**Hand-over after the visit: small positioning axis for inspection machines**

The customer builds optical inspection rigs and laboratory machines. They want a complete ball screw linear stage, size 28 (28 mm motor frame), to move cameras and samples. Today they assemble each axis from loose parts and lose a day aligning it. They expect to take 1,200 a year.

What they need:

- Stroke 120 mm at up to 50 mm/s. Thrust 65 N continuous and 120 N for short moves.
- It carries 3 kg lying flat, or lifts 1 kg upright.
- It returns to a position within 0.1 mm.
- Their controller is fixed at 100 full steps per millimetre. Their two-phase stepper drivers run on 24 V at 0.6 A a phase, with screw terminals 400 mm from the motor end.
- At most 235 mm long, 32 mm wide and 40 mm high, not counting the free cable. At most 450 g.
- Their table takes four M3 screws from below, on 131 x 20 mm.
- Their fixtures take four M3 screws on 24 x 18 mm and two 3 mm pins. The pins are set diagonally, 24 mm apart along the travel and 7 mm across it.
- There are no switches. The machine homes by running slowly against an end, and a full motor stall at either end must do no harm.
- Fitters lean on the motor end, so it must take 100 N downward.
- Some machines will get side covers later. They must fit within the same width.
- Dry indoor use. The machine's own guards keep fingers and dirt away.

Cost: they compare us with their own assembly, so we must build it for about 130 euros, motor included.

**Design reasoning**

## What the controller and the thrust fix

A hundred full steps per millimetre with a 200-step motor means a 2 mm lead and no gearing. 50 mm/s is then 1,500 rpm.

At 90% screw efficiency, 65 N takes 65 × 0.002 / (2π × 0.9) = 0.023 N m, and 120 N takes 0.042 N m. A size 28 stepper holds 0.06 N m at 0.6 A. That torque can push 0.06 × 2π × 0.9 / 0.002 = 170 N, so a stall against an end sets the frame's load, not the payload.

A 6 mm screw has a 5.2 mm root. Over the 163 mm between thrust bearing and nut at full reach, it buckles at about π² × 205,000 × 35.9 / 163² = 2.7 kN.

## One shaft through motor and screw

| Choice | Option | At the brief's limits | Result |
|---|---|---|---|
| Drive line | Motor, coupling, supported screw | Coupling 20, its housing wall 4 and a thicker bearing block 4 add 28 mm: about 240 long | Over 235 |
| | Motor beside the screw, belt | 28 + 26 = 54 wide | Over 32 |
| | Screw is the rotor's shaft | 212 long | Chosen |
| Motor | Complete stock motor | A wave washer holds its shaft, so thrust moves the screw | Rejected |
| | Bought stator and rotor, own caps | Room for a real thrust bearing | Chosen |
| Guide | Two 6 mm rods, ends held | 30 N at mid-span of 161 mm sags them 0.03 mm with clamped ends and 0.1 mm with loose ones, which a camera sees as lost focus | Rejected |
| | One 9 mm profile rail on a base | Supported along its length | Chosen |
| Screw | Ground thread | Accuracy that 0.1 mm doesn't need | Too dear for 130 euros |
| | Rolled thread, ground ends | Enough | Chosen |

## Taking thrust inside a 28 mm motor

A matched pair of angular contact bearings, each 4 x 12 x 4, sits in the front cap and takes thrust both ways. It bears about 1 kN along the screw and gives about 0.003 mm at 65 N, both catalogue estimates.

The 4 mm journal lies under the groove's root, so the screw's shoulder is a full ring. A collar widens it to 6.5 mm, the inner ring's full face. An M4 x 0.5 lock nut clamps collar, inner rings and rotor hub. At 0.6 N m it gives 0.6 / (0.2 × 0.004) = 750 N, over four times the stall thrust.

A turned retainer clamps the outer rings, and its rim is also the motor's pilot. The rear 624 bearing floats on a wave washer.

The rotor's air gap is only (16.2 − 16) / 2 = 0.1 mm. Each cap therefore centres itself in the stator bore by its own bearing boss, with 0.03 mm play on the diameter.

The far journal runs in a 4 x 8 x 3 bearing, with 0.5 mm for the screw to grow. This bearing is bonded into a seat with 0.2 mm play. The plate is dowelled to the base, but the nut's height comes from the motor's bearings and the rail, so the bearing must find its own centre.

## A carriage that swallows the nut

The runner's four screws stand on 15 x 10 mm. Their inner sides lie 7.5 − 1.5 = 6 mm from the axis, which is also the nut body's radius. The body must end before it reaches them, so it is ordered 8.5 mm long.

The carriage is 32 mm long, which puts the nut's flange 0.75 mm beyond the runner's wiper screws.

Its load face lies 15 mm above the screw, 1 mm over the motor's top. At 11.5 mm it would lie 2.5 mm below that top, and a fixture that overhangs the carriage by more than 4 mm toward the motor would strike the motor plate during homing.

The base's length follows: 120 stroke + 32 carriage + 3.5 flange + 1.65 screw heads = 157.15 mm. A base of 161 mm leaves 2.0 mm before the motor plate and 1.85 mm before the end plate.

## Low feet under tall plates

Both plates are screwed to the ends of a 6.5 mm base. This saves height, but it gives the foot screws a lever of only 2.95 mm above the plate's bottom edge.

- Stall on the end plate, if the nut's upper screws strike first: 170 × 26.2 / 2.95 = 1.51 kN, or 0.76 kN a screw.
- Hand on the motor's back edge: 100 × 41 / 2.95 = 1.39 kN, or 0.70 kN a screw.
- A stall at the far end also pushes the motor back: 170 × 21.7 / 2.95 = 1.25 kN. With the hand at the same time, the motor plate's screws see 1.32 kN each.

An M3 screw tightened to 1 N m clamps with about 1 / (0.2 × 0.003) = 1.7 kN. Tightening by torque scatters by about a quarter, so it may be only 1.25 kN: enough for each load alone, but not for hand and stall together. Before release the motor plate needs stronger foot screws, tightened further, or a longer lever. Two dowels per plate keep the position.

## Making 1,200 a year

Two casting dies for the motor caps would cost roughly 15,000 euros. That is 12.50 euros a stage in the first year, and the bearing seats would still need boring. The cost aim therefore favours milling.

| Piece | Material | Process | What it asks of the shape |
|---|---|---|---|
| Base | 6061-T6, anodised | Milled | Groove runs right through; end holes drilled in a jig |
| Motor plate, end plate | 6061-T6, anodised | Milled, bored | Features reached from two faces; edge threads in a jig |
| Carriage | 6061-T6, anodised | Milled from three sides | Saddle first, as datum |
| Front cap, rear cap | 6061-T6, anodised | Milled, bored | Pocket corners of 2 mm radius |
| Bearing retainer | 6061-T6, bare | Turned, drilled | Nose and pilot in one chucking |
| Thrust collar | Stainless 303 | Turned | Plain ring, faced to length |
| Cable clamp | 6061-T6, anodised | Milled | Channel open to one side |
| Terminal board | FR4, 0.8 mm | Etched, routed | Horseshoe round the bearing boss |
| Screw with nut, rail with runner, stator, rotor, bearings, fasteners | As supplied | Bought | Nut and screw ends to order |

## A cable that never moves

Only the motor is wired. Four cores run from the terminal board through a notch in the rear cap to a 4.8 mm cable. A clamp under the cap squeezes the sleeved jacket from 5.4 to 4.4 mm, to keep a tug off the solder. The cable leaves at a slant, so the cap's rear edge covers only part of the grip, and its hold is to be tested. The cable is 500 mm long and ends in ferrules.

## Dropping the drive in from above

1. Press the dowels into the base. Fit the rail, runner and motor plate.
2. Build the drive on the screw: carriage, collar, front cap with its bearings, rotor, rear bearing, lock nut, stator, soldered cable, wave washer, rear cap and cable clamp. The nut never leaves the screw.
3. Lower the whole drive. The motor plate has a slot open at the top, 7.5 mm wide, because the carriage and nut couldn't pass a closed bore. Push the pilot home and fit the motor's screws.
4. Screw the carriage to the runner. Tighten the nut at the motor end, where the motor's bearings centre it.
5. Fit the end plate with its bearing. Grease screw and rail, then park the carriage at that end while the compound cures.

For service the end plate comes off, and the drive lifts out the same way.

## Check against the brief

| Target | Verdict |
|---|---|
| 120 mm stroke | Met, with 2.0 and 1.85 mm to spare |
| 65 N and 120 N at up to 50 mm/s | 0.023 and 0.042 N m against 0.06 holding; torque at 1,500 rpm to be tested, and how warm the windings' 4 W make the motor in continuous use |
| 3 kg flat, 1 kg upright | Flat: to be tested with the customer's overhangs. Upright: missed; lifting 1 kg takes about 10 N of the 65, but such use waits for a brake |
| Within 0.1 mm | To be tested |
| 100 steps/mm; 24 V, 0.6 A | Met: 200 / 2 = 100; windings rated 0.6 A, which takes 0.6 × 5.5 = 3.3 V at rest |
| 235 x 32 x 40 mm | Met: 212 x 28 x 37, without the brake for upright use |
| 450 g | Met: about 390 g without that brake, estimated from the parts |
| Table and fixture patterns | Met: 131 x 20 mm below; 24 x 18 mm above, with pins 24 mm along and 7 mm across |
| Stall at either end | 0.76 kN a foot screw against 1.25 kN of weakest clamp; alignment after repeated homing to be tested |
| 100 N on the motor | 0.70 kN a screw against 1.25 kN of weakest clamp. During a stall at the far end 1.32 kN: missed until the foot is changed; to be tested likewise |
| Side covers | Met: 1 mm recess and one M2 thread on each plate's edges |
| Cable to 400 mm | Met: 500 mm |
| Dry, guarded use | Met: open greased screw |
| 130 euros | Not costed; served by the rolled screw, the single rail and the absence of dies. Bought parts, milling and assembly must be priced at 1,200 a year before release |

There is no brake, so an upright load can run back when the power is off, onto a hand that reaches into the stopped machine. Before release for upright use the stage needs a spring-applied brake on the screw, which grips when the 24 V is cut. It belongs at the far end, since behind the motor it would lengthen the hand's lever. How it fits into the 23 mm and 60 g that are left, its wiring and its price are still open.

Weak spots I accept:

- There is no encoder, so lost steps go unseen.
- Table screws may enter the base by 6.5 mm at most. The runner passes 0.7 mm above it.
- Only 0.7 mm of metal remains between the nut's seat and the saddle, and 0.4 mm at the seat's chamfered mouth.

design.py (build123d, millimetres) builds the pieces and their assembly, and ends with product, the parts list, where each made piece names the folder of its shop programs. Its other words: bodies: what moves as one, the first standing still; joins: how the copies of a body hold; joints: a tree, each at 0 in the pose drawn; after: joints that move first; flexible: thin and springy; couples: gears, screws, belts and cables; cables: drawn only; order: each copy with the way it comes from, and how far; show: about six seconds of the product at work; stands: false if it is held, hung or bolted down; mounted: what a wall, door or bench holds; along: threaded on before the wire is fixed; carries: the load of its use; yearly: how many are made in a year; spec: the ratings, loads, sizes and flows of such a product; aside: pushed off its place meanwhile; drives: what moves each axis; tools: tool points with their payload; unit: two parts of one bought reducer or screw; harnesses: wires and cables with their ends, holds and runs, cut to length. Part 1 of 2:

FILE: design.py
"""Size 28 ball screw linear stage: 120 mm stroke, 2 mm lead, the screw is the stepper's shaft."""
from math import acos, cos, degrees, pi, radians, sin

from build123d import *


def polar(r, angle):
    return r * cos(radians(angle)), r * sin(radians(angle))


# General
AXIS_Z = 22  # the screw above the mounting face
LEAD_IN, EDGE_BREAK, REAM_SHORT = 0.3, 0.2, 0.6
PRESS, SLIP = 0.01, 0.02  # interference and play of the fits, on the diameter
M2, M2_5, M3 = 2, 2.5, 3
PITCH = {M2: 0.4, M2_5: 0.45, M3: 0.5}
CLEAR = {M2: 2.2, M2_5: 2.7, M3: 3.4}
CAP_HEAD_D, M2_HEAD_D = 5.5, 3.8
SCREW_L = {"plate": 8, "rail": 6, "carriage": 18, "nut": 8, "tie": 25, "motor": 8, "retainer": 6, "clamp": 6}
DATUM_GAP = 0.3  # rail and runner are pushed against the near flank of their seats; this is free on the far side

# Profile rail, MGN9
RAIL_L, RAIL_W, RAIL_H = 155, 9, 6.5
RAIL_X, RAIL_PITCH, RAIL_HOLES = 0.5, 20, 8
RAIL_HOLE_D, RAIL_CBORE_D, RAIL_CBORE = 3.5, 6, 3.5
RACE_Y, RACE_Z, RACE_D = 4.6, 4.5, 1.6
RAIL_SCREWS = [RAIL_X + RAIL_L / 2 + (k - (RAIL_HOLES - 1) / 2) * RAIL_PITCH for k in range(RAIL_HOLES)]

# Runner, MGN9C; heights count from the rail's seat
RUNNER_L, RUNNER_W, RUNNER_LOW, RUNNER_H = 18.9, 20, 2, 10
RUNNER_CAP_L, WIPER_T, RUNNER_THREAD = 4, 1, 3
RUNNER_HOLES = [(x, y) for x in (-5, 5) for y in (-7.5, 7.5)]
WIPER_SCREWS = [(-7, 7.5), (7, 7.5)]
RETURN_R, RUNNER_BALL = 1.6, 1.5
RUNNER_BALLS = 24  # each loop is really full, ball to ball, and has a retaining wire

# Ball screw 0602 and its flanged nut
SCREW_D, LEAD, GROOVE_R, CREST_R, BALL_CIRCLE = 6, 2, 0.65, 0.5, 6.5
JOURNAL_D, JOURNAL_PLAY, LOCK_PITCH, LOCK_THREAD_L = 4, 0.005, 0.5, 2.8  # the usual fixed end of a 6 mm screw
RELIEF_D, RELIEF_L, HOLDING_SLOT_W, HOLDING_SLOT = 3.3, 1, 0.8, 1
LOCK_NUT_AF, LOCK_NUT_T = 7, 2
NUT_D, NUT_L = 12, 8.5  # ordered 3 shorter than the stock nut, which would touch the carriage screws
NUT_BALL, NUT_TURNS, NUT_RETURN_R = 1.2, 3, 4.9
NUT_BALLS_A_TURN = 13  # the circuit is really full, ball to ball
FLANGE_D, FLANGE_FLATS, FLANGE_T, FLANGE_PCD = 24, 16, 3.5, 18
FLANGE_HOLES = [polar(FLANGE_PCD / 2, a) for a in (30, 150, 210, 330)]

# Carriage
STROKE, CARRIAGE_X = 120, 78
CARRIAGE_L, CARRIAGE_W, CARRIAGE_UP, CARRIAGE_DOWN = 32, 25, 15, 8  # up and down from the screw; fixtures pass over the motor
SADDLE = 6.8  # from the screw down to the runner's top
SADDLE_W, NUT_SEAT, SCREW_PASS_D = RUNNER_W + DATUM_GAP, 9, 8
NUT_SEAT_D = NUT_D + 0.2  # the screw centres the nut, and this play takes up the heights of guide and carriage
CARRIAGE_SCREW_ENTRY = RUNNER_THREAD - 0.5  # 2.95 with the longest screw (+0.35) and the shortest grip (-0.1)
CARRIAGE_CBORE_D, CARRIAGE_CBORE = 6.5, CARRIAGE_UP + SADDLE + CARRIAGE_SCREW_ENTRY - SCREW_L["carriage"]
LOAD_HOLES = [(x, y) for x in (-12, 12) for y in (-9, 9)]
LOAD_DOWELS, LOAD_DOWEL_D = [(-12, 3.5), (12, -3.5)], 3
LOAD_THREAD, LOAD_DOWEL_DEPTH, FLANGE_THREAD = 4, 3.5, 6

# Base
BASE_L, BASE_W, BASE_T = 161, 26, 6.5
RAIL_Z, RAIL_GROOVE_W = AXIS_Z - SADDLE - RUNNER_H, RAIL_W + DATUM_GAP
MOUNT_HOLES = [(x, y) for x in (15, BASE_L - 15) for y in (-10, 10)]  # M3 from below
FOOT_Z, FOOT_SCREWS_Y, FOOT_GRIP = BASE_T / 2, (-9.25, 9.25), 2
FOOT_THREAD = 7
DOWEL_D, DOWEL_L, DOWEL_Z, DOWELS_Y = 2, 6, RAIL_Z / 2, (-4.5, 4.5)  # two locate each plate from the rail's seat
DOWEL_IN_BASE, DOWEL_IN_PLATE = 4, 2.4  # depths of their holes

# Plates: each steps down to the base's width
PLATE_W, STEP_H, STEP_T = 28, 32.5, 4
PLATE_LIFT = 0.3  # only the base bears on the mounting face
FOOT_HOLE_D, FOOT_NOTCH_W = CLEAR[M3], CAP_HEAD_D + 0.4
PLATE_LOW, STEP_TOP = PLATE_LIFT - AXIS_Z, STEP_H - AXIS_Z  # from the screw
PLATE_DOWELS = [(y, DOWEL_Z - AXIS_Z) for y in DOWELS_Y]
MOTOR_PLATE_T, MOTOR_PLATE_R, SLOT_W = 8, 2, 7.5
SCREW_RELIEF_D, MOTOR_SCREW_HEAD = 4.5, 4
END_PLATE_T, END_OPENING_D = 5, 7
END_SEAT_PLAY = 0.2  # filled with retaining compound, so that the bearing sets in line with the nut
END_SHOULDER_D = 7.4  # the shoulder touches the bearing's outer ring only
MOTOR_SIDE_Z, END_SIDE_Z = 16, AXIS_Z  # tapped holes in the plates' edges
SIDE_THREAD = 4

# Motor, NEMA 11
MOTOR_W, MOTOR_CHAMFER, MOTOR_BLEND = 28, 2, 1.5
FRONT_CAP_L, STACK_L, REAR_CAP_L = 9, 17, 7
MOTOR_PITCH, PILOT_D, PILOT_H = 23, 22, 2
MOTOR_HOLES = [(sx * MOTOR_PITCH / 2, sy * MOTOR_PITCH / 2) for sx, sy in ((1, 1), (-1, 1), (-1, -1), (1, -1))]
EAR_T, EAR_R, BACK_CHAMFER = 4, 3, 0.5
STACK_GROOVE_AT, STACK_GROOVE_W, STACK_GROOVE_DEPTH = 6, 1.2, 0.4
SPIGOT_PLAY = 0.03
PILOT_SEAT = PILOT_H + 0.6  # its floor clears the retainer screws' heads, so that the motor seats on its face
STATOR_BORE, YOKE_AF, POLES, POLE_W, SHOE_R, POLE_TEETH = 16.2, 24, 8, 2.6, 9.2, 6
ROTOR_D, ROTOR_L, ROTOR_TEETH, TOOTH_GAP, TOOTH_H = 16, 6, 50, 0.6, 0.45
MAGNET_D, MAGNET_L = 15, 1
HUB_D, HUB_FLANGE_D, HUB_FLANGE_T, HUB_FRONT, HUB_REAR = 7, 9, 1, 1.5, 1  # the rotor's hub stands out of both stacks
LINER_T, INSULATOR_H, COIL_T = 0.3, 2.2, 1.6
SPIGOT_D, SPIGOT_H = STATOR_BORE - SPIGOT_PLAY, 1.5
POCKET_AF, POCKET_R, FRONT_POCKET, REAR_POCKET, SHAFT_HOLE_D = 24.8, 2, 2.7, 5.8, 9
COLLAR_D, COLLAR_BORE = 6.5, JOURNAL_D + SLIP
THRUST_BEARING, MOTOR_BEARING = (JOURNAL_D, 6.5, 12, 4), (JOURNAL_D, 6.9, 13, 5)  # bore, inner ring, outside, width
END_BEARING = (4, 5.2, 8, 3)
THRUST_BALLS = 9
WAVE_GAP, WAVE_T, WAVE_BORE, WAVE_D = 0.7, 0.15, 10.4, 12.8
RING_SHOULDER_D, RETAINER_THREAD = 10, 4.5
RETAINER_BORE, RETAINER_RECESS = COLLAR_D + 0.5, 1  # the narrow gap round the collar keeps the grease in
RETAINER_NIP = 0.3  # gap under the retainer's rim, so that its nose clamps even the narrowest pair
RETAINER_HOLES = [polar(8.5, a) for a in (30, 150, 270)]
ROTOR_HALF = ROTOR_L + MAGNET_L / 2
PAIR_W = 2 * THRUST_BEARING[3]
PAIR_OUT = ROTOR_HALF + HUB_FRONT + PAIR_W - STACK_L / 2  # how far the thrust pair reaches past the stack
BEARING_OUT = ROTOR_HALF + HUB_REAR + MOTOR_BEARING[3] - STACK_L / 2  # and the rear bearing
REAR_SEAT, RETAINER_NOSE = BEARING_OUT + WAVE_GAP, FRONT_CAP_L - PAIR_OUT
COLLAR_L = RETAINER_NOSE + PILOT_H
CLAMPED_L = COLLAR_L + PAIR_OUT + STACK_L + BEARING_OUT  # from the screw's shoulder to the lock nut

# Terminal board
BOARD_AF, BOARD_BORE, BOARD_TOP, BOARD_T = 23.8, 17, 6.5, 0.8
PEG_D, PEG_HOLE_D, PEG_POST_W, PEG_R, PEG_ANGLES = 1.2, 1.3, 1.9, 11.2, (22.5, 157.5, 247.5, 292.5)
PEG_HEAD_D, PEG_HEAD_H = 2.2, 0.5  # heat-staked
PEGS = [polar(PEG_R, a) for a in PEG_ANGLES]
TAIL_D, TAIL_HOLE_D = 0.4, 0.6
TAILS = {net: polar(10.7, a) for net, a in (("A1", 225), ("A2", 315), ("B1", 180), ("B2", 0))}  # winding ends
LEAD_R, LEAD_PITCH = 10.4, 1.4
LEAD_PADS = {"J1": (202.5, ("A1", "B1")), "J2": (337.5, ("A2", "B2"))}  # angle, then the outer and the inner pad's net
LEAD_NOTCH_Y, LEAD_NOTCH_W = 3, 4  # in the rear cap's underside
LEADS_AT = (INSULATOR_H + BOARD_T + REAR_POCKET) / 2  # the cores lie between the board and the cap's floor

# Cable and its clamp under the rear cap; lengths along the cable count from the middle of the notch
CABLE_D, CABLE_HEADING = 4.8, 245  # four cores of AWG26 in a heavy jacket
CLAMP_FROM, CLAMP_TO, CLAMP_SIDES, CLAMP_T, CLAMP_R = -8, 12.5, (-4, 8.5), 2.5, 1
HOOD_FROM, HOOD_TO, HOOD_W, HOOD_H, HOOD_WALL = -3, 11, 7.2, 6.2, 0.8
CHANNEL_W, CHANNEL_H, CHANNEL_R = HOOD_W - 2 * HOOD_WALL, HOOD_H - HOOD_WALL, 2
JACKET_FROM, BAR_FROM, BAR_TO = 4, 5.5, 9
BAR_GAP = 4.4  # a bar across the channel squeezes the sleeved jacket, 5.4 across, against the cap
CLAMP_AT, CLAMP_SCREW_AT = 3, 2  # from the stack
CLAMP_SCREWS_Y, CLAMP_THREAD = (-8.25, 8.25), 6.6  # tapped through the thick corners of the cap's wall
CLAMP_HOLES = [Vector(CLAMP_AT - CLAMP_SCREW_AT, y - LEAD_NOTCH_Y).rotate(Axis.Z, -CABLE_HEADING) for y in CLAMP_SCREWS_Y]
SLEEVE_END_AT, CABLE_END_AT = (-50.3, -21.2, 3.9), (-57.5, -40, 2.6)  # a glue-lined shrink sleeve runs from the jacket's end out through the clamp

# Stations along the screw
MOTOR_FACE_X = -MOTOR_PLATE_T
STACK_FRONT_X = MOTOR_FACE_X - FRONT_CAP_L
STACK_REAR_X = STACK_FRONT_X - STACK_L
ROTOR_X = STACK_FRONT_X - STACK_L / 2
PAIR_X = STACK_FRONT_X + PAIR_OUT - PAIR_W / 2
SHOULDER_X = STACK_FRONT_X + PAIR_OUT + COLLAR_L
NUT_X = CARRIAGE_X + CARRIAGE_L / 2
END_FLOAT = 0.5  # room for the screw to grow
THREAD_L = BASE_L - END_FLOAT - SHOULDER_X
NUT_RACE_Z = -3 * LEAD - (NUT_X - SHOULDER_X) % LEAD  # where the nut's groove starts, in step with the screw's

UP = (Align.CENTER, Align.CENTER, Align.MIN)
DOWN = (Align.CENTER, Align.CENTER, Align.MAX)


# Features that several pieces share

def drill_depth(d, thread):
    """Depth of the tap drill's full diameter under a blind thread."""
    return thread + 1.6 * PITCH[d]


def ream_drill(d):
    return round(d - 0.2, 1)


def hole(d, depth, lead_in=0.0):
    """A bore from z = 0 downward, with a chamfer at its mouth."""
    with BuildPart() as cutter:
        Cylinder(d / 2, depth, align=DOWN)
        if lead_in:
            Cone(d / 2, d / 2 + lead_in, lead_in, align=DOWN)
    return cutter.part


def tapped(d, thread):
    """A blind thread from z = 0 downward, and the core hole under it."""
    return hole(d, thread) + hole(d - PITCH[d], drill_depth(d, thread))


def reamed(d, depth):
    """A blind dowel hole from z = 0 downward, and the drilled hole under it."""
    return hole(d, depth, LEAD_IN) + hole(ream_drill(d), depth + REAM_SHORT)


def facing(origin, normal):
    return Plane(origin, z_dir=normal).location


def octagon(across_flats):
    with BuildSketch() as sketch:
        RegularPolygon(across_flats / 2, 8, major_radius=False, rotation=22.5)
    return sketch.sketch


def motor_outline():
    with BuildSketch() as sketch:
        Rectangle(MOTOR_W, MOTOR_W)
        chamfer(sketch.vertices(), MOTOR_CHAMFER)
        fillet(sketch.vertices(), MOTOR_BLEND)
    return sketch.sketch


def winding_slots(liner):
    """The eight slots between the poles, less a lining of this thickness."""
    with BuildSketch() as sketch:
        add(octagon(YOKE_AF - 2 * liner))
        Circle(SHOE_R + liner, mode=Mode.SUBTRACT)
        with PolarLocations(YOKE_AF / 2, POLES):
            Rectangle(YOKE_AF / 2, POLE_W + 2 * liner, mode=Mode.SUBTRACT)
    return sketch.sketch


def slot_mouths(width):
    with BuildSketch() as sketch:
        with PolarLocations(SHOE_R - 0.4, POLES, start_angle=180 / POLES):
            Rectangle(2, width)
    return sketch.sketch


def nut_groove():
    with BuildSketch() as sketch:
        with Locations((BALL_CIRCLE / 2, 0)):
            Circle(GROOVE_R)
    return sketch.sketch


def screw_groove():
    """The rolled groove, which rounds over into the crests."""
    crest_r = SCREW_D / 2 + 0.01 - CREST_R
    flank = degrees(acos((crest_r - BALL_CIRCLE / 2) / (GROOVE_R + CREST_R)))
    dr, dz = polar(GROOVE_R, flank)
    half = polar(GROOVE_R + CREST_R, flank)[1]
    with BuildSketch() as sketch:
        with BuildLine():
            race = ThreePointArc((BALL_CIRCLE / 2 + dr, -dz), (BALL_CIRCLE / 2 - GROOVE_R, 0), (BALL_CIRCLE / 2 + dr, dz))
            mouth = Polyline((crest_r + CREST_R, half), (BALL_CIRCLE / 2, half), (BALL_CIRCLE / 2, -half), (crest_r + CREST_R, -half))
            RadiusArc(race @ 1, mouth @ 0, -CREST_R)
            RadiusArc(mouth @ 1, race @ 0, -CREST_R)
        make_face()
    return sketch.sketch


def groove_turn(section):
    """One right-handed turn of a ball groove, rising from z = 0."""
    with BuildPart() as turn:
        with BuildLine() as path:
            Helix(LEAD, LEAD, BALL_CIRCLE / 2)
        with BuildSketch(Plane.XZ):
            add(section)
        sweep(path=path.line, is_frenet=True)
    return turn.part


def foot_holes(thickness):
    """A plate's fastening to the base. The face against the base is z = 0, the plate lies below it."""
    low = FOOT_Z - AXIS_Z
    with BuildPart() as cutter:
        with BuildSketch(Plane.XY.offset(-FOOT_GRIP)):
            with Locations([(y, low - FOOT_Z / 2) for y in FOOT_SCREWS_Y]):
                SlotCenterToCenter(FOOT_Z, FOOT_NOTCH_W, rotation=90)
        extrude(amount=FOOT_GRIP - thickness)
        with Locations([(y, low) for y in FOOT_SCREWS_Y]):
            add(hole(FOOT_HOLE_D, thickness))
        with Locations(PLATE_DOWELS):
            add(reamed(DOWEL_D + SLIP / 2, DOWEL_IN_PLATE))
    return cutter.part


def runner_section(inset, rail_gap):
    with BuildSketch() as sketch:
        with Locations((0, RUNNER_LOW)):
            Rectangle(RUNNER_W - 2 * inset, RUNNER_H - RUNNER_LOW - inset, align=(Align.CENTER, Align.MIN))
        chamfer(sketch.vertices(), 0.3)
        Rectangle(RAIL_W + 2 * rail_gap, 2 * (RAIL_H + rail_gap), mode=Mode.SUBTRACT)
    return sketch.sketch


# Made pieces. Plates and motor parts have their origin on the screw's axis, and z along it.

def make_base():
    with BuildPart() as base:
        Box(BASE_L, BASE_W, BASE_T, align=(Align.MIN, Align.CENTER, Align.MIN))
        with Locations((BASE_L / 2, DATUM_GAP / 2, RAIL_Z)):
            Box(BASE_L, RAIL_GROOVE_W, BASE_T, align=UP, mode=Mode.SUBTRACT)
        chamfer(base.edges().filter_by(Axis.X).group_by(Axis.Z)[-1], LEAD_IN)
        with Locations([(x, 0) for x in RAIL_SCREWS] + MOUNT_HOLES):
            Hole(M3 / 2)
        for x, way in ((0, -1), (BASE_L, 1)):
            with Locations([facing((x, y, FOOT_Z), (way, 0, 0)) for y in FOOT_SCREWS_Y]):
                add(tapped(M3, FOOT_THREAD), mode=Mode.SUBTRACT)
            with Locations([facing((x, y, DOWEL_Z), (way, 0, 0)) for y in DOWELS_Y]):
                add(reamed(DOWEL_D - PRESS, DOWEL_IN_BASE), mode=Mode.SUBTRACT)
    return base.part


def make_motor_plate():
    """z = 0 is the motor's face. The slot lets the finished motor and screw drop in from above."""
    flange_t = MOTOR_PLATE_T - STEP_T
    with BuildPart() as plate:
        with BuildSketch() as flange:
            with Locations((0, PLATE_LOW)):
                Rectangle(PLATE_W, MOTOR_W / 2 - PLATE_LOW, align=(Align.CENTER, Align.MIN))
            fillet(flange.vertices().group_by(Axis.Y)[-1], MOTOR_PLATE_R)
        extrude(amount=flange_t)
        with Locations((0, (PLATE_LOW + STEP_TOP) / 2, flange_t)):
            Box(BASE_W, STEP_TOP - PLATE_LOW, STEP_T, align=UP)
        with BuildSketch():
            with Locations((0, MOTOR_W / 2)):
                SlotCenterToCenter(MOTOR_W, SLOT_W, rotation=90)
        extrude(amount=MOTOR_PLATE_T, mode=Mode.SUBTRACT)
        with Locations(facing((0, 0, 0), (0, 0, -1))):  # NEMA 11 pilot seat, 22 H7
            add(hole(PILOT_D, PILOT_SEAT, LEAD_IN), mode=Mode.SUBTRACT)
        with Locations([(x, y, flange_t) for x, y in MOTOR_HOLES]):  # NEMA 11 holes on a 23 square
            Cylinder(SCREW_RELIEF_D / 2, STEP_T, align=UP, mode=Mode.SUBTRACT)
            CounterSinkHole(CLEAR[M2_5] / 2, MOTOR_SCREW_HEAD / 2, counter_sink_angle=90)
        with Locations((0, 0, MOTOR_PLATE_T)):
            add(foot_holes(MOTOR_PLATE_T), mode=Mode.SUBTRACT)
        for side in (-1, 1):
            with Locations(facing((side * BASE_W / 2, MOTOR_SIDE_Z - AXIS_Z, flange_t + STEP_T / 2), (side, 0, 0))):
                add(tapped(M2, SIDE_THREAD), mode=Mode.SUBTRACT)
    return plate.part


def make_end_plate():
    """z = 0 is the outer face."""
    lip_t = END_PLATE_T - STEP_T
    with BuildPart() as plate:
        with Locations((0, (PLATE_LOW + STEP_TOP) / 2)):
            Box(PLATE_W, STEP_TOP - PLATE_LOW, lip_t, align=UP)
            Box(BASE_W, STEP_TOP - PLATE_LOW, END_PLATE_T, align=UP)
        Hole(END_OPENING_D / 2)
        with Locations((0, 0, END_PLATE_T)):
            # MR84 seat, with play for retaining compound: a press would pinch the thin ring
            add(hole(END_BEARING[2] + END_SEAT_PLAY, END_BEARING[3], LEAD_IN), mode=Mode.SUBTRACT)
            add(hole(END_SHOULDER_D, END_BEARING[3] + REAM_SHORT), mode=Mode.SUBTRACT)
            add(foot_holes(END_PLATE_T), mode=Mode.SUBTRACT)
        for side in (-1, 1):
            with Locations(facing((side * BASE_W / 2, END_SIDE_Z - AXIS_Z, lip_t + STEP_T / 2), (side, 0, 0))):
                add(tapped(M2, SIDE_THREAD), mode=Mode.SUBTRACT)
    return plate.part


def make_carriage():
    """The origin lies on the screw's axis, x along it."""
    with BuildPart() as carriage:
        with Locations((0, 0, -CARRIAGE_DOWN)):
            Box(CARRIAGE_L, CARRIAGE_W, CARRIAGE_UP + CARRIAGE_DOWN, align=UP)
        with Locations((0, DATUM_GAP / 2, -CARRIAGE_DOWN)):
            Box(CARRIAGE_L, SADDLE_W, CARRIAGE_DOWN - SADDLE, align=UP, mode=Mode.SUBTRACT)
        chamfer(carriage.edges().filter_by(Axis.X).group_by(Axis.Z)[0], LEAD_IN)
        with Locations([(x, y, CARRIAGE_UP) for x, y in RUNNER_HOLES]):  # MGN9C pattern, 10 x 15
            CounterBoreHole(CLEAR[M3] / 2, CARRIAGE_CBORE_D / 2, CARRIAGE_CBORE)
        with Locations([(x, y, CARRIAGE_UP) for x, y in LOAD_HOLES]):
            add(tapped(M3, LOAD_THREAD), mode=Mode.SUBTRACT)
        with Locations([(x, y, CARRIAGE_UP) for x, y in LOAD_DOWELS]):
            add(reamed(LOAD_DOWEL_D, LOAD_DOWEL_DEPTH), mode=Mode.SUBTRACT)
        with Locations(Plane.YZ.offset(CARRIAGE_L / 2).location):  # 0602 nut: body 12, four M3 on an 18 circle
            add(hole(SCREW_PASS_D, CARRIAGE_L), mode=Mode.SUBTRACT)
            add(hole(NUT_SEAT_D, NUT_SEAT, LEAD_IN), mode=Mode.SUBTRACT)
            with Locations(FLANGE_HOLES):
                add(tapped(M3, FLANGE_THREAD), mode=Mode.SUBTRACT)
    return carriage.part


def cap_blank(length, pocket, outer_chamfer):
    """What both motor caps have. z = 0 lies on the stack, and the bearing boss enters its bore."""
    with BuildPart() as cap:
        extrude(motor_outline(), length)
        chamfer(cap.edges().group_by(Axis.Z)[0], EDGE_BREAK)
        chamfer(cap.edges().group_by(Axis.Z)[-1], outer_chamfer)
        with BuildSketch() as room:
            add(octagon(POCKET_AF))
            fillet(room.vertices(), POCKET_R)
        extrude(amount=pocket, mode=Mode.SUBTRACT)
        with Locations((0, 0, -SPIGOT_H)):
            Cylinder(SPIGOT_D / 2, SPIGOT_H + pocket, align=UP)
        chamfer(cap.edges().sort_by(Axis.Z)[0], LEAD_IN)
    return cap.part


def make_front_cap():
    with BuildPart() as cap:
        add(cap_blank(FRONT_CAP_L, FRONT_POCKET, EDGE_BREAK))
        Hole(RING_SHOULDER_D / 2)
        with Locations((0, 0, FRONT_CAP_L)):
            add(hole(THRUST_BEARING[2], RETAINER_NOSE + PAIR_W, LEAD_IN), mode=Mode.SUBTRACT)  # seat of the AC4-12 pair, 12 H7
            with Locations(RETAINER_HOLES):
                add(tapped(M2, RETAINER_THREAD), mode=Mode.SUBTRACT)
        with Locations(MOTOR_HOLES):  # NEMA 11 holes, tapped through: tie screws from behind, mounting screws from the front
            Hole(M2_5 / 2)
    return cap.part


def make_bearing_retainer():
    """Clamps the thrust pair's outer rings, which sets its preload. Its rim is the NEMA 11 pilot; z = 0 is the motor's face."""
    with BuildPart() as retainer:
        with Locations((0, 0, -RETAINER_NOSE)):
            Cylinder((THRUST_BEARING[2] - SPIGOT_PLAY) / 2, RETAINER_NOSE + PILOT_H, align=UP)
        with Locations((0, 0, RETAINER_NIP)):
            Cylinder((PILOT_D - SPIGOT_PLAY) / 2, PILOT_H - RETAINER_NIP, align=UP)
        rims = retainer.edges().filter_by(GeomType.CIRCLE).sort_by(Axis.Z)
        chamfer([rims[0], rims[-1]], LEAD_IN)
        Hole(RETAINER_BORE / 2)
        with Locations((0, 0, -RETAINER_NOSE)):
            Cylinder(RING_SHOULDER_D / 2, RETAINER_RECESS, align=UP, mode=Mode.SUBTRACT)
        with Locations([(x, y, PILOT_H) for x, y in RETAINER_HOLES]):
            CounterSinkHole(CLEAR[M2] / 2, M2_HEAD_D / 2, counter_sink_angle=90)
    return retainer.part


def make_rear_cap():
    with BuildPart() as cap:
        add(cap_blank(REAR_CAP_L, REAR_POCKET, BACK_CHAMFER))
        with Locations(facing((0, 0, -SPIGOT_H), (0, 0, -1))):  # 624 seat, 13 H7: the bearing floats on its wave washer
            add(hole(MOTOR_BEARING[2], SPIGOT_H + REAR_SEAT, LEAD_IN), mode=Mode.SUBTRACT)
        with BuildSketch(Plane.XY.offset(EAR_T)):  # the corners are cut back for the tie screws' heads
            with GridLocations(MOTOR_PITCH + 2 * EAR_R, MOTOR_PITCH + 2 * EAR_R, 2, 2):
                RectangleRounded(4 * EAR_R, 4 * EAR_R, EAR_R)
        extrude(amount=REAR_CAP_L, mode=Mode.SUBTRACT)
        with Locations((-LEAD_NOTCH_Y, -MOTOR_W / 2)):  # open toward the stack, so that the cap goes on over the soldered cores
            Box(LEAD_NOTCH_W, MOTOR_W - POCKET_AF + 2, REAR_POCKET, align=UP, mode=Mode.SUBTRACT)
        with Locations([facing((y, -MOTOR_W / 2, CLAMP_SCREW_AT), (0, -1, 0)) for y in CLAMP_SCREWS_Y]):
            add(tapped(M2, CLAMP_THREAD), mode=Mode.SUBTRACT)
        Hole(SHAFT_HOLE_D / 2)
        with Locations(MOTOR_HOLES):
            Hole(CLEAR[M2_5] / 2)
    return cap.part


def make_thrust_collar():
    """Widens the screw's shoulder to the full face of the thrust pair's inner ring."""
    with BuildPart() as collar:
        Cylinder(COLLAR_D / 2, COLLAR_L, align=UP)
        Hole(COLLAR_BORE / 2)
    return collar.part


def make_cable_clamp():
    """Grips the jacket against the rear cap and covers the cores. z = 0 lies on the cap, and the cable leaves along x."""
    from_corner, from_end = (Align.MIN, Align.MIN), (Align.MIN, Align.CENTER)
    closed_end, open_end = HOOD_FROM + HOOD_WALL, CLAMP_TO + CHANNEL_W
    with BuildPart() as clamp:
        with BuildSketch(), Locations((CLAMP_FROM, CLAMP_SIDES[0])):
            RectangleRounded(CLAMP_TO - CLAMP_FROM, CLAMP_SIDES[1] - CLAMP_SIDES[0], CLAMP_R, align=from_corner)
        extrude(amount=-CLAMP_T)
        with BuildSketch(), Locations((HOOD_FROM, 0)):
            RectangleRounded(HOOD_TO - HOOD_FROM, HOOD_W, CLAMP_R / 2, align=from_end)
        extrude(amount=-HOOD_H)
        for start, end, depth in ((closed_end, open_end, BAR_GAP), (closed_end, BAR_FROM, CHANNEL_H), (BAR_TO, open_end, CHANNEL_H)):
            with BuildSketch(), Locations((start, 0)):
                RectangleRounded(end - start, CHANNEL_W, CHANNEL_R, align=from_end)
            extrude(amount=-depth, mode=Mode.SUBTRACT)
        with Locations([facing((at.X, at.Y, -CLAMP_T), (0, 0, -1)) for at in CLAMP_HOLES]):
            CounterSinkHole(CLEAR[M2] / 2, M2_HEAD_D / 2, counter_sink_angle=90)
    return clamp.part


def make_terminal_board():
    with BuildPart() as board:
        with BuildSketch():
            add(octagon(BOARD_AF))
            Circle(BOARD_BORE / 2, mode=Mode.SUBTRACT)
            with Locations((0, BOARD_TOP)):
                Rectangle(MOTOR_W, MOTOR_W, align=(Align.CENTER, Align.MIN), mode=Mode.SUBTRACT)
            with Locations(PEGS):
                Circle(PEG_HOLE_D / 2, mode=Mode.SUBTRACT)
            with Locations(*TAILS.values()):
                Circle(TAIL_HOLE_D / 2, mode=Mode.SUBTRACT)
        extrude(amount=BOARD_T)
    return board.part


# Bought: frameless stepper kit

def make_stator_stack():
    tooth_angle = 360 / ROTOR_TEETH
    with BuildPart() as stack:
        with BuildSketch():
            add(motor_outline())
            Circle(STATOR_BORE / 2, mode=Mode.SUBTRACT)
            add(winding_slots(0), mode=Mode.SUBTRACT)
            add(slot_mouths(0.9), mode=Mode.SUBTRACT)
            for gap in range(POLE_TEETH - 1):
                with PolarLocations(STATOR_BORE / 2, POLES, start_angle=(gap + 1 - POLE_TEETH / 2) * tooth_angle):
                    Rectangle(2 * TOOTH_H, TOOTH_GAP, mode=Mode.SUBTRACT)
            with PolarLocations(MOTOR_W / 2, 4), Locations((0, -STACK_GROOVE_AT)):
                Rectangle(2 * STACK_GROOVE_DEPTH, STACK_GROOVE_W, mode=Mode.SUBTRACT)
            with Locations(MOTOR_HOLES):
                Circle(CLEAR[M2_5] / 2, mode=Mode.SUBTRACT)
        extrude(amount=STACK_L)
    return stack.part


def make_front_coil_insulator():
    """z = 0 lies on the stack's end. The sleeves line the slots to the stack's middle."""
    with BuildPart() as insulator:
        extrude(winding_slots(0), 0.2 - STACK_L / 2)
        with BuildSketch():
            add(octagon(YOKE_AF))
            Circle(SHOE_R - 0.5, mode=Mode.SUBTRACT)
        extrude(amount=INSULATOR_H)
        with BuildSketch(Plane.XY.offset(LINER_T)):
            add(octagon(YOKE_AF - 2 * LINER_T))
            Circle(SHOE_R + LINER_T, mode=Mode.SUBTRACT)
        extrude(amount=INSULATOR_H, mode=Mode.SUBTRACT)
        extrude(winding_slots(LINER_T) + slot_mouths(1.2), STACK_L, both=True, mode=Mode.SUBTRACT)
    return insulator.part


def make_rear_coil_insulator():
    """The same, with four pegs that are heat-staked over the terminal board."""
    with BuildPart() as insulator:
        add(make_front_coil_insulator())
        with BuildSketch():
            for angle in PEG_ANGLES:
                SlotCenterPoint(polar(PEG_R + 0.4, angle), polar(PEG_R, angle), PEG_POST_W)
        extrude(amount=INSULATOR_H)
        with Locations([(x, y, INSULATOR_H) for x, y in PEGS]):
            Cylinder(PEG_D / 2, BOARD_T, align=UP)
            with Locations((0, 0, BOARD_T)):
                Cylinder(PEG_HEAD_D / 2, PEG_HEAD_H, align=UP)
        fillet(insulator.edges().group_by(Axis.Z)[-1], 0.8 * PEG_HEAD_H)
    return insulator.part


def make_coil():
    """Wound round the pole that points along x."""
    core_w, core_l = POLE_W + 2 * LINER_T, STACK_L + 2 * LINER_T
    with BuildPart() as coil:
        with BuildSketch(Plane.YZ.offset(SHOE_R + LINER_T)):
            RectangleRounded(core_w + 2 * COIL_T, core_l + 2 * COIL_T, COIL_T)
            Rectangle(core_w, core_l, mode=Mode.SUBTRACT)
        extrude(amount=YOKE_AF / 2 - SHOE_R - 2 * LINER_T)
    return coil.part


def make_winding_end():
    with BuildPart() as tail:
        Cylinder(TAIL_D / 2, 1.7, align=UP)
    return tail.part


def make_rotor_stack():
    with BuildPart() as stack:
        with BuildSketch():
            Circle(ROTOR_D / 2)
            with PolarLocations(ROTOR_D / 2, ROTOR_TEETH):
                Rectangle(2 * TOOTH_H, TOOTH_GAP, mode=Mode.SUBTRACT)
            Circle((HUB_D - PRESS) / 2, mode=Mode.SUBTRACT)
        extrude(amount=ROTOR_L)
    return stack.part


def make_rotor_magnet():
    with BuildPart() as magnet:
        Cylinder(MAGNET_D / 2, MAGNET_L)
        Hole((HUB_D + SLIP) / 2)
    return magnet.part


def make_rotor_hub():
    """Non-magnetic, so that the steel journal doesn't short the magnet; the teeth are ground true to its bore. z = 0 is the magnet."""
    with BuildPart() as hub:
        with Locations((0, 0, -ROTOR_HALF - HUB_REAR)):
            Cylinder(HUB_D / 2, HUB_REAR + 2 * ROTOR_HALF + HUB_FRONT, align=UP)
        Hole((JOURNAL_D + SLIP) / 2)
        chamfer(hub.edges().filter_by(GeomType.CIRCLE), EDGE_BREAK)
        with BuildSketch(Plane.XY.offset(ROTOR_HALF)):
            Circle(HUB_FLANGE_D / 2)
            Circle(HUB_D / 2, mode=Mode.SUBTRACT)
        extrude(amount=HUB_FLANGE_T)
    return hub.part


# Bought: ball screw

def make_ball_screw():
    """z = 0 is the shoulder against the thrust collar. The journal lies under the groove's root, so the shoulder is a full ring."""
    far_l = END_FLOAT + END_BEARING[3] + LEAD_IN
    turn = groove_turn(screw_groove())
    with BuildPart() as screw:
        Cylinder(SCREW_D / 2, THREAD_L, rotation=(0, 0, 90), align=UP)
        Cylinder((JOURNAL_D - JOURNAL_PLAY) / 2, CLAMPED_L - RELIEF_L, align=DOWN)  # 4 g5: everything slides on by hand
        Cylinder(RELIEF_D / 2, CLAMPED_L, align=DOWN)
        with Locations((0, 0, -CLAMPED_L)):
            Cylinder(JOURNAL_D / 2, LOCK_THREAD_L, align=DOWN)  # M4 x 0.5
        with Locations((0, 0, THREAD_L)):
            Cylinder((END_BEARING[0] - SLIP) / 2, far_l, align=UP)
        ends = screw.edges().filter_by(GeomType.CIRCLE).sort_by(Axis.Z)
        chamfer([ends[0], ends[-1]], LEAD_IN)
        with Locations((0, 0, THREAD_L + far_l)):  # a blade holds the screw here against the lock nut, or turns it by hand
            Box(HOLDING_SLOT_W, SCREW_D, HOLDING_SLOT, align=DOWN, mode=Mode.SUBTRACT)
        with Locations([(0, 0, k * LEAD) for k in range(-1, int(THREAD_L / LEAD) + 1)]):
            add(turn, mode=Mode.SUBTRACT)
    return screw.part


def make_ball_nut():
    """z = 0 is the flange's seat."""
    turn = groove_turn(nut_groove())
    with BuildPart() as nut:
        with BuildSketch():
            Circle(FLANGE_D / 2)
            Rectangle(FLANGE_D, FLANGE_FLATS, mode=Mode.INTERSECT)
        extrude(amount=FLANGE_T)
        with Locations((0, 0, -NUT_L)):
            Cylinder((NUT_D - SLIP) / 2, NUT_L, align=UP)
        rims = nut.edges().group_by(Axis.Z)
        chamfer(rims[0] + rims[-1], LEAD_IN)
        Cylinder(BALL_CIRCLE / 2 + 0.1, 2 * NUT_L, rotation=(0, 0, 90), mode=Mode.SUBTRACT)
        chamfer(nut.faces().sort_by(Axis.Z)[-1].inner_wires()[0].edges(), LEAD_IN)
        with Locations(FLANGE_HOLES):
            Hole(CLEAR[M3] / 2)
        with Locations([(0, 0, NUT_RACE_Z + k * LEAD) for k in range(NUT_TURNS)]):
            add(turn, mode=Mode.SUBTRACT)
        # The balls come back through a bore in the wall; the deflectors are plain pockets
        with Locations([(BALL_CIRCLE / 2 - 0.5, 0, NUT_RACE_Z + k * LEAD) for k in (0, NUT_TURNS)]):
            Box(2.9, 1.4, 1.4, align=(Align.MIN, Align.CENTER, Align.CENTER), mode=Mode.SUBTRACT)
        with Locations((NUT_RETURN_R, 0, NUT_RACE_Z)):
            Cylinder(GROOVE_R, NUT_TURNS * LEAD, align=UP, mode=Mode.SUBTRACT)
    return nut.part


def nut_ball_places():
    turns = [k / NUT_BALLS_A_TURN for k in range(NUT_TURNS * NUT_BALLS_A_TURN + 1)]
    loaded = [Rot(0, 0, 360 * t) * Pos(BALL_CIRCLE / 2, 0, NUT_RACE_Z + t * LEAD) for t in turns]
    returning = [Pos(NUT_RETURN_R, 0, NUT_RACE_Z + k * LEAD) for k in range(NUT_TURNS + 1)]
    return loaded + returning


# Bought: linear guide

def make_rail():
    with BuildPart() as rail:
        with BuildSketch(Plane.YZ) as section:
            Rectangle(RAIL_W, RAIL_H, align=(Align.CENTER, Align.MIN))
            chamfer(section.vertices(), 0.3)
            with Locations((-RACE_Y, RACE_Z), (RACE_Y, RACE_Z)):
                Circle(RACE_D / 2, mode=Mode.SUBTRACT)
        extrude(amount=RAIL_L)
        with Locations([(x - RAIL_X, 0, RAIL_H) for x in RAIL_SCREWS]):
            CounterBoreHole(RAIL_HOLE_D / 2, RAIL_CBORE_D / 2, RAIL_CBORE)
    return rail.part


def make_runner():
    with BuildPart() as runner:
        with BuildSketch(Plane.YZ):
            add(runner_section(0, 0.2))
            with Locations([(side * y, RACE_Z) for side in (-1, 1) for y in (RACE_Y, RACE_Y + 2 * RETURN_R)]):
                Circle(RACE_D / 2, mode=Mode.SUBTRACT)
        extrude(amount=RUNNER_L / 2, both=True)
        with Locations([(x, y, RUNNER_H) for x, y in RUNNER_HOLES]):
            add(tapped(M3, RUNNER_THREAD), mode=Mode.SUBTRACT)
        with Locations([facing((way * RUNNER_L / 2, y, z), (way, 0, 0)) for way in (-1, 1) for y, z in WIPER_SCREWS]):
            add(hole(1.6, 2.5), mode=Mode.SUBTRACT)
    return runner.part


def make_runner_cap():
    """x = 0 lies on the runner's end. Two half rings turn the balls into the return bores."""
    with BuildPart() as cap:
        with BuildSketch(Plane.YZ):
            add(runner_section(0.2, 0.2))
            with Locations(WIPER_SCREWS):
                Circle(0.85, mode=Mode.SUBTRACT)
        extrude(amount=RUNNER_CAP_L)
        with Locations([(0, side * (RACE_Y + RETURN_R), RACE_Z) for side in (-1, 1)]):
            Torus(RETURN_R, RACE_D / 2, rotation=(0, 0, 180), mode=Mode.SUBTRACT)
    return cap.part


def make_wiper():
    with BuildPart() as wiper:
        with BuildSketch(Plane.YZ):
            add(runner_section(0.2, 0.05))
            with Locations(WIPER_SCREWS):
                Circle(0.85, mode=Mode.SUBTRACT)
        extrude(amount=WIPER_T)
    return wiper.part


# Bought: standard parts

def make_ball(d):
    with BuildPart() as ball:
        Sphere(d / 2)
    return ball.part


def ball_race(bore, outside):
    """Radius of a bearing's ball circle, and of its balls."""
    return (outside + bore) / 4, (outside - bore) / 8


def make_inner_ring(bore, ring, outside, width):
    circle, ball = ball_race(bore, outside)
    with BuildPart() as inner:
        Cylinder(ring / 2, width, align=UP)
        Hole(bore / 2)
        with Locations((0, 0, width / 2)):
            Torus(circle, ball + 0.01, mode=Mode.SUBTRACT)
    return inner.part


def make_outer_ring(bore, ring, outside, width):
    circle, ball = ball_race(bore, outside)
    ring_bore = outside - ring + bore
    with BuildPart() as outer:
        Cylinder(outside / 2, width, align=UP)
        Hole(ring / 2 + 0.05)
        with Locations((0, 0, 0), (0, 0, width)):
            Cylinder(ring_bore / 2, 0.6, mode=Mode.SUBTRACT)
        with Locations((0, 0, width / 2)):
            Cylinder(ring_bore / 2, width - 1.2, mode=Mode.SUBTRACT)
            with PolarLocations(circle, 8, start_angle=22.5):
                Sphere(ball)
    return outer.part


def make_angular_outer_ring(bore, ring, outside, width):
    """z = 0 is the thin face, which lies against the other ring of the pair."""
    circle, ball = ball_race(bore, outside)
    with BuildPart() as outer:
        Cylinder(outside / 2, width, align=UP)
        Hole((outside - ring + bore) / 2)
        Cylinder(circle + 0.9 * ball, width / 2, align=UP, mode=Mode.SUBTRACT)
        with Locations((0, 0, width / 2)):
            Torus(circle, ball + 0.01, mode=Mode.SUBTRACT)
    return outer.part


def make_lock_nut():
    """ISO 4035, M4 x 0.5."""
    with BuildPart() as nut:
        Cylinder(LOCK_NUT_AF / 2 + 0.6, LOCK_NUT_T, align=UP)
        chamfer(nut.edges().filter_by(GeomType.CIRCLE), 0.7)
        with BuildSketch():
            RegularPolygon(LOCK_NUT_AF / 2, 6, major_radius=False)
        extrude(amount=LOCK_NUT_T, mode=Mode.INTERSECT)
        Hole(JOURNAL_D / 2)
    return nut.part


def make_dowel():
    """ISO 2338."""
    with BuildPart() as dowel:
        Cylinder(DOWEL_D / 2, DOWEL_L, align=UP)
        chamfer(dowel.edges().filter_by(GeomType.CIRCLE), EDGE_BREAK)
    return dowel.part


def make_wave_washer():
    """Three waves, pressed down from a free height of 1.2."""
    rise, steps = (WAVE_GAP - WAVE_T) / 2, 24
    with BuildPart() as washer:
        for first in (0, steps // 2):
            for k in range(first, first + steps // 2 + 1):
                with BuildSketch(Plane.XZ.rotated((0, 0, 360 * k / steps))):
                    with Locations(((WAVE_D + WAVE_BORE) / 4, WAVE_GAP / 2 + rise * cos(6 * pi * k / steps))):
                        Rectangle((WAVE_D - WAVE_BORE) / 2, WAVE_T)
            loft(ruled=True)
    return washer.part


def shank(d, length):
    with BuildPart() as rod:
        with Locations((0, 0, -length)):
            Cylinder(d / 2, length, align=UP)
        chamfer(rod.edges().sort_by(Axis.Z)[0], 0.12 * d)
    return rod.part


def hex_socket(key, top, depth):
    with BuildPart() as socket:
        with BuildSketch(Plane.XY.offset(top)):
            RegularPolygon(key / 2, 6, major_radius=False)
        extrude(amount=-depth)
    return socket.part


def make_cap_screw(length, head_h=3, key=2.5):
    """M3 to ISO 4762, or with a low head to DIN 7984."""
    with BuildPart() as screw:
        Cylinder(CAP_HEAD_D / 2, head_h, align=UP)
        chamfer(screw.edges().sort_by(Axis.Z)[-1], 0.3)
        add(shank(M3, length))
        add(hex_socket(key, head_h, 0.55 * head_h), mode=Mode.SUBTRACT)
    return screw.part


def make_button_screw(d, length, key):
    """ISO 7380."""
    r, high, crown = 0.95 * d, 0.55 * d, 0.65 * key
    with BuildPart() as screw:
        with BuildSketch(Plane.XZ):
            with BuildLine():
                Polyline((crown, high), (0, high), (0, 0), (r, 0), (r, 0.15 * high))
                RadiusArc((crown, high), (r, 0.15 * high), d)
            make_face()
        revolve()
        add(shank(d, length))
        add(hex_socket(key, high, 0.6 * high), mode=Mode.SUBTRACT)
    return screw.part


def make_countersunk_screw(d, length, head, key):
    """With a small head; z = 0 is its top."""
    with BuildPart() as screw:
        add(shank(d, length))
        Cone(d / 2, head / 2, (head - d) / 2, align=DOWN)
        add(hex_socket(key, 0, 0.4 * d), mode=Mode.SUBTRACT)
    return screw.part


def make_pan_screw(d, length):
    """A miniature screw with a low head and a cross recess."""
    with BuildPart() as screw:
        Cylinder(0.875 * d, 0.5 * d, align=UP)
        fillet(screw.edges().sort_by(Axis.Z)[-1], 0.25 * d)
        add(shank(d, length))
        with BuildSketch(Plane.XY.offset(0.1 * d)):
            Rectangle(d, 0.24 * d)
            Rectangle(0.24 * d, d)
        extrude(amount=d, mode=Mode.SUBTRACT)
    return screw.part


# Places

def forward(x):
    """On the screw's axis at x: the piece's z points away from the motor, its y up."""
    return Plane((x, 0, AXIS_Z), x_dir=(0, 1, 0), z_dir=(1, 0, 0)).location


def backward(x):
    """The same with z toward the motor's rear."""
    return Plane((x, 0, AXIS_Z), x_dir=(0, -1, 0), z_dir=(-1, 0, 0)).location


def heading(angle):
    return [*polar(1, angle), 0]


def in_clamp(along, down=BAR_GAP / 2):
    """A point on the cable's line, so far below the motor."""
    x, y = polar(along, CABLE_HEADING)
    return STACK_REAR_X - CLAMP_AT + x, LEAD_NOTCH_Y + y, AXIS_Z - MOTOR_W / 2 - down


def copies(name, count, first=1):
    return [f"{name}-{k}" for k in range(first, first + count)]

if __name__ == "__main__":
    on_rail = Location((CARRIAGE_X, 0, RAIL_Z))
    runner_ends = [on_rail * Rot(0, 0, turn) * Pos(RUNNER_L / 2, 0, 0) for turn in (0, 180)]
    wiper_seats = [end * facing((RUNNER_CAP_L + WIPER_T, y, z), (1, 0, 0)) for end in runner_ends for y, z in WIPER_SCREWS]
    ball_loop = SlotCenterToCenter(RUNNER_L, 2 * RETURN_R).wire()
    runner_ball_places = [on_rail * Pos(0, side * (RACE_Y + RETURN_R), RACE_Z) * Pos(ball_loop @ (k / RUNNER_BALLS))
                          for side in (-1, 1) for k in range(RUNNER_BALLS)]
    foot_seats = [facing((x, y, FOOT_Z), (way, 0, 0)) for x, way in ((-FOOT_GRIP, -1), (BASE_L + FOOT_GRIP, 1)) for y in FOOT_SCREWS_Y]
    dowel_seats = [facing((x, y, DOWEL_Z), (way, 0, 0)) for x, way in ((DOWEL_IN_BASE, -1), (BASE_L - DOWEL_IN_BASE, 1)) for y in DOWELS_Y]
    pair_seats = [forward(PAIR_X), backward(PAIR_X)]
    thrust_circle, thrust_ball_r = ball_race(THRUST_BEARING[0], THRUST_BEARING[2])
    thrust_ball_places = [seat * Pos(*polar(thrust_circle, 360 * k / THRUST_BALLS), THRUST_BEARING[3] / 2)
                          for seat in pair_seats for k in range(THRUST_BALLS)]
    under_cap = Location(in_clamp(0, down=0), (0, 0, CABLE_HEADING))
    front, rear = forward(STACK_FRONT_X), backward(STACK_REAR_X)

    plate_screw, rail_screw = make_cap_screw(SCREW_L["plate"]), make_cap_screw(SCREW_L["rail"])
    carriage_screw = make_cap_screw(SCREW_L["carriage"], head_h=2, key=2)
    motor_screw = make_countersunk_screw(M2_5, SCREW_L["motor"], MOTOR_SCREW_HEAD, 1.5)
    retainer_screw = make_countersunk_screw(M2, SCREW_L["retainer"], M2_HEAD_D, 1.3)
    clamp_screw = make_countersunk_screw(M2, SCREW_L["clamp"], M2_HEAD_D, 1.3)
    nut_screw, tie_screw = make_button_screw(M3, SCREW_L["nut"], 2), make_button_screw(M2_5, SCREW_L["tie"], 1.5)
    wiper_screw = make_pan_screw(1.6, 7)
    runner_cap, wiper, runner_ball, nut_ball = make_runner_cap(), make_wiper(), make_ball(RUNNER_BALL), make_ball(NUT_BALL)
    coil, winding_end = make_coil(), make_winding_end()
    rotor_stack, dowel, thrust_ball = make_rotor_stack(), make_dowel(), make_ball(2 * thrust_ball_r)
    inner_ring, outer_ring = make_inner_ring(*THRUST_BEARING), make_angular_outer_ring(*THRUST_BEARING)

    assembly = Compound(children=[
        Location((0, 0, 0)) * make_base(),  # Base-1
        forward(MOTOR_FACE_X) * make_motor_plate(),  # Motor plate-1
        backward(BASE_L + END_PLATE_T) * make_end_plate(),  # End plate-1
        *[seat * plate_screw for seat in foot_seats],  # Plate screw
        *[seat * dowel for seat in dowel_seats],  # Plate dowel
        forward(BASE_L) * make_outer_ring(*END_BEARING),  # End bearing outer-1
        forward(BASE_L) * make_inner_ring(*END_BEARING),  # End bearing inner-1

        Location((RAIL_X, 0, RAIL_Z)) * make_rail(),  # Rail-1
        *[Pos(x, 0, RAIL_Z + RAIL_H - RAIL_CBORE) * rail_screw for x in RAIL_SCREWS],  # Rail screw
        on_rail * make_runner(),  # Runner-1
        *[end * runner_cap for end in runner_ends],  # Runner cap
        *[end * Pos(RUNNER_CAP_L, 0, 0) * wiper for end in runner_ends],  # Wiper
        *[seat * wiper_screw for seat in wiper_seats],  # Wiper screw
        *[place * runner_ball for place in runner_ball_places],  # Runner ball

        Location((CARRIAGE_X, 0, AXIS_Z)) * make_carriage(),  # Carriage-1
        *[Pos(CARRIAGE_X + x, y, AXIS_Z + CARRIAGE_UP - CARRIAGE_CBORE) * carriage_screw for x, y in RUNNER_HOLES],  # Carriage screw
        forward(SHOULDER_X) * make_ball_screw(),  # Ball screw-1
        forward(NUT_X) * make_ball_nut(),  # Ball nut-1
        *[forward(NUT_X) * place * nut_ball for place in nut_ball_places()],  # Nut ball
        *[forward(NUT_X + FLANGE_T) * Pos(x, y) * nut_screw for x, y in FLANGE_HOLES],  # Nut screw

        front * make_front_cap(),  # Front cap-1
        forward(MOTOR_FACE_X) * make_bearing_retainer(),  # Bearing retainer-1
        *[forward(MOTOR_FACE_X + PILOT_H) * Pos(x, y) * retainer_screw for x, y in RETAINER_HOLES],  # Retainer screw
        forward(STACK_REAR_X) * make_stator_stack(),  # Stator stack-1
        front * make_front_coil_insulator(),  # Front coil insulator-1
        rear * make_rear_coil_insulator(),  # Rear coil insulator-1
        *[forward(ROTOR_X) * Rot(0, 0, 360 * k / POLES) * coil for k in range(POLES)],  # Coil
        *[rear * Pos(x, y, LINER_T + COIL_T) * winding_end for x, y in TAILS.values()],  # Winding end
        rear * Pos(0, 0, INSULATOR_H) * make_terminal_board(),  # Terminal board-1
        rear * make_rear_cap(),  # Rear cap-1
        *[rear * Pos(x, y, EAR_T) * tie_screw for x, y in MOTOR_HOLES],  # Tie screw
        under_cap * make_cable_clamp(),  # Cable clamp-1
        *[under_cap * facing((at.X, at.Y, -CLAMP_T), (0, 0, -1)) * clamp_screw for at in CLAMP_HOLES],  # Clamp screw
        *[forward(-STEP_T) * Pos(x, y) * motor_screw for x, y in MOTOR_HOLES],  # Motor screw

        forward(ROTOR_X + MAGNET_L / 2) * rotor_stack,  # Rotor stack-1
        forward(ROTOR_X) * make_rotor_magnet(),  # Rotor magnet-1
        forward(ROTOR_X - ROTOR_HALF) * Rot(0, 0, 180 / ROTOR_TEETH) * rotor_stack,  # Rotor stack-2
        forward(ROTOR_X) * make_rotor_hub(),  # Rotor hub-1
        backward(SHOULDER_X) * make_thrust_collar(),  # Thrust collar-1
        *[seat * outer_ring for seat in pair_seats],  # Thrust bearing outer
        *[seat * inner_ring for seat in pair_seats],  # Thrust bearing inner
        *[place * thrust_ball for place in thrust_ball_places],  # Thrust ball
        forward(SHOULDER_X - CLAMPED_L) * make_outer_ring(*MOTOR_BEARING),  # Motor bearing outer-1
        forward(SHOULDER_X - CLAMPED_L) * make_inner_ring(*MOTOR_BEARING),  # Motor bearing inner-1
        backward(SHOULDER_X - CLAMPED_L) * make_lock_nut(),  # Lock nut-1
        rear * Pos(0, 0, BEARING_OUT) * make_wave_washer(),  # Wave washer-1
    ])

GUIDE = "miniature linear guide MGN9C, rail 155 long"
BALL_SCREW = "ball screw 0602, 6 x 2 lead, made to order with a short flanged nut and ground ends"
STATOR = "frameless NEMA 11 hybrid stepper stator, wound: 2 phases, 0.6 A, 5.5 ohm, 0.06 N m"
ROTOR = "frameless NEMA 11 hybrid stepper rotor, 50 teeth, on a non-magnetic hub"
# Ground as a face-to-face pair: clamped, it has no end play, gives about 0.003 under the rated thrust and bears about 1 kN along the screw.
THRUST_PAIR = "angular contact ball bearing pair AC4-12 DF, matched and preloaded, each 4 x 12 x 4"
ANODISED = {"material": "aluminium 6061-T6", "finish": "#3a3a3c anodised aluminium"}
STAINLESS = {"material": "stainless steel 304", "finish": "stainless steel"}
RUNNER_SET = ["Runner-1", *copies("Runner cap", 2), *copies("Wiper", 2), *copies("Wiper screw", 4), *copies("Runner ball", 2 * RUNNER_BALLS)]
NUT_SET = ["Ball nut-1", *copies("Nut ball", len(nut_ball_places()))]
STATOR_SET = ["Stator stack-1", "Front coil insulator-1", "Rear coil insulator-1", *copies("Coil", POLES), *copies("Winding end", 4)]
PAIR_SETS = [[f"Thrust bearing outer-{k}", f"Thrust bearing inner-{k}", *copies("Thrust ball", THRUST_BALLS, (k - 1) * THRUST_BALLS + 1)]
             for k in (2, 1)]
ROTOR_SET = ["Rotor hub-1", "Rotor stack-1", "Rotor magnet-1", "Rotor stack-2"]
ABOVE, BELOW, MOTOR_END, FAR_END = [0, 0, 1], [0, 0, -1], [-1, 0, 0], [1, 0, 0]
LEADS_X, BAR_AT = STACK_REAR_X - LEADS_AT, (BAR_FROM + BAR_TO) / 2
RATED_THRUST, PEAK_THRUST, STALL_THRUST, HAND_FORCE = 65, 120, 170, 100
CORES = {"A1": "black", "B1": "red", "B2": "blue", "A2": "green"}
CORE_PADS = {net: f"{ref}.{k}" for ref, (_, nets) in LEAD_PADS.items() for k, net in enumerate(nets, 1)}

product = {
    "name": "Size 28 ball screw linear stage",
    "yearly": 1200,
    "pieces": {
        "Base": {"folder": "base", **ANODISED},
        "Motor plate": {"folder": "motor_plate", **ANODISED},
        "End plate": {"folder": "end_plate", **ANODISED},
        "Carriage": {"folder": "carriage", **ANODISED},
        "Front cap": {"folder": "front_cap", **ANODISED},
        "Rear cap": {"folder": "rear_cap", **ANODISED},
        "Bearing retainer": {"folder": "bearing_retainer", "material": "aluminium 6061-T6", "finish": "aluminium"},
        "Thrust collar": {"folder": "thrust_collar", "material": "stainless steel 303", "finish": "stainless steel"},
        "Cable clamp": {"folder": "cable_clamp", **ANODISED},
        "Terminal board": {"folder": "terminal_board", "material": "FR4", "finish": "green plastic"},
        "Rail": {"bought": GUIDE, "material": "stainless steel 420", "finish": "stainless steel", "grams": 59},
        "Runner": {"bought": GUIDE, "material": "stainless steel 420", "finish": "stainless steel", "grams": 14,
                   "threads": [{"male": False, "d": M3, "pitch": PITCH[M3], "from": [x, y, RUNNER_H], "to": [x, y, RUNNER_H - RUNNER_THREAD]}
                               for x, y in RUNNER_HOLES]},
        "Runner cap": {"bought": GUIDE, "material": "acetal (POM)", "finish": "dark grey plastic"},
        "Wiper": {"bought": GUIDE, "material": "rubber NBR", "finish": "black rubber"},
        "Wiper screw": {"bought": GUIDE, **STAINLESS},
        "Runner ball": {"bought": GUIDE, "material": "bearing steel 100Cr6", "finish": "chrome"},
        "Ball screw": {"bought": BALL_SCREW, "material": "hardened shaft steel", "finish": "steel", "grams": 36,
                       "threads": [{"male": True, "d": JOURNAL_D, "pitch": LOCK_PITCH, "from": [0, 0, -CLAMPED_L],
                                    "to": [0, 0, -CLAMPED_L - LOCK_THREAD_L]}]},
        "Ball nut": {"bought": BALL_SCREW, "material": "case-hardening steel 16MnCr5", "finish": "steel", "grams": 13},
        "Nut ball": {"bought": BALL_SCREW, "material": "bearing steel 100Cr6", "finish": "chrome"},
        "Stator stack": {"bought": STATOR, "material": "electrical steel M400-50A", "finish": "#3a3a3c paint", "grams": 47},
        "Front coil insulator": {"bought": STATOR, "material": "PA6", "finish": "white plastic"},
        "Rear coil insulator": {"bought": STATOR, "material": "PA6", "finish": "white plastic"},
        "Coil": {"bought": STATOR, "material": "copper", "finish": "copper"},
        "Winding end": {"bought": STATOR, "material": "copper", "finish": "copper"},
        "Rotor stack": {"bought": ROTOR, "material": "electrical steel M400-50A", "finish": "steel", "grams": 7},
        "Rotor magnet": {"bought": ROTOR, "material": "neodymium magnet", "finish": "nickel", "grams": 1},
        "Rotor hub": {"bought": ROTOR, "material": "stainless steel 303", "finish": "stainless steel", "grams": 3},
        "Thrust bearing outer": {"bought": THRUST_PAIR, "material": "bearing steel 100Cr6", "finish": "steel"},
        "Thrust bearing inner": {"bought": THRUST_PAIR, "material": "bearing steel 100Cr6", "finish": "steel"},
        "Thrust ball": {"bought": THRUST_PAIR, "material": "bearing steel 100Cr6", "finish": "chrome"},
        "Motor bearing outer": {"bought": "BEARING 624"},
        "Motor bearing inner": {"bought": "BEARING 624"},
        "Lock nut": {"bought": f"ISO4035 M{JOURNAL_D}x{LOCK_PITCH}", "finish": "blackened steel"},
        "Plate dowel": {"bought": f"ISO2338 {DOWEL_D}x{DOWEL_L}", "finish": "stainless steel"},
        "End bearing outer": {"bought": "ball bearing MR84ZZ, 4 x 8 x 3", "material": "bearing steel 100Cr6", "finish": "steel"},
        "End bearing inner": {"bought": "ball bearing MR84ZZ, 4 x 8 x 3", "material": "bearing steel 100Cr6", "finish": "steel"},
        "Wave washer": {"bought": "wave washer 10.4 x 12.8 x 0.15 for a 13 mm bearing, free height 1.2", "material": "spring steel",
                        "finish": "blackened steel", "flexible": True},
        "Plate screw": {"bought": f"ISO4762 M3x{SCREW_L['plate']}", "finish": "stainless steel"},
        "Rail screw": {"bought": f"ISO4762 M3x{SCREW_L['rail']}", "finish": "stainless steel"},
        "Carriage screw": {"bought": f"low-head socket screw DIN 7984 M3 x {SCREW_L['carriage']}", **STAINLESS,
                           "threads": [{"male": True, "d": M3, "pitch": PITCH[M3], "from": [0, 0, -1], "to": [0, 0, -SCREW_L["carriage"]]}]},
        "Nut screw": {"bought": f"ISO7380 M3x{SCREW_L['nut']}", "finish": "stainless steel"},
        "Tie screw": {"bought": f"ISO7380 M2.5x{SCREW_L['tie']}", "finish": "blackened steel"},
        "Motor screw": {"bought": f"small-head countersunk socket screw M2.5 x {SCREW_L['motor']}", **STAINLESS,
                        "threads": [{"male": True, "d": M2_5, "pitch": PITCH[M2_5], "from": [0, 0, -1], "to": [0, 0, -SCREW_L["motor"]]}]},
        "Retainer screw": {"bought": f"small-head countersunk socket screw M2 x {SCREW_L['retainer']}", **STAINLESS,
                           "threads": [{"male": True, "d": M2, "pitch": PITCH[M2], "from": [0, 0, -1], "to": [0, 0, -SCREW_L["retainer"]]}]},
        "Clamp screw": {"bought": f"small-head countersunk socket screw M2 x {SCREW_L['clamp']}", **STAINLESS,
                        "threads": [{"male": True, "d": M2, "pitch": PITCH[M2], "from": [0, 0, -1], "to": [0, 0, -SCREW_L["clamp"]]}]},
    },
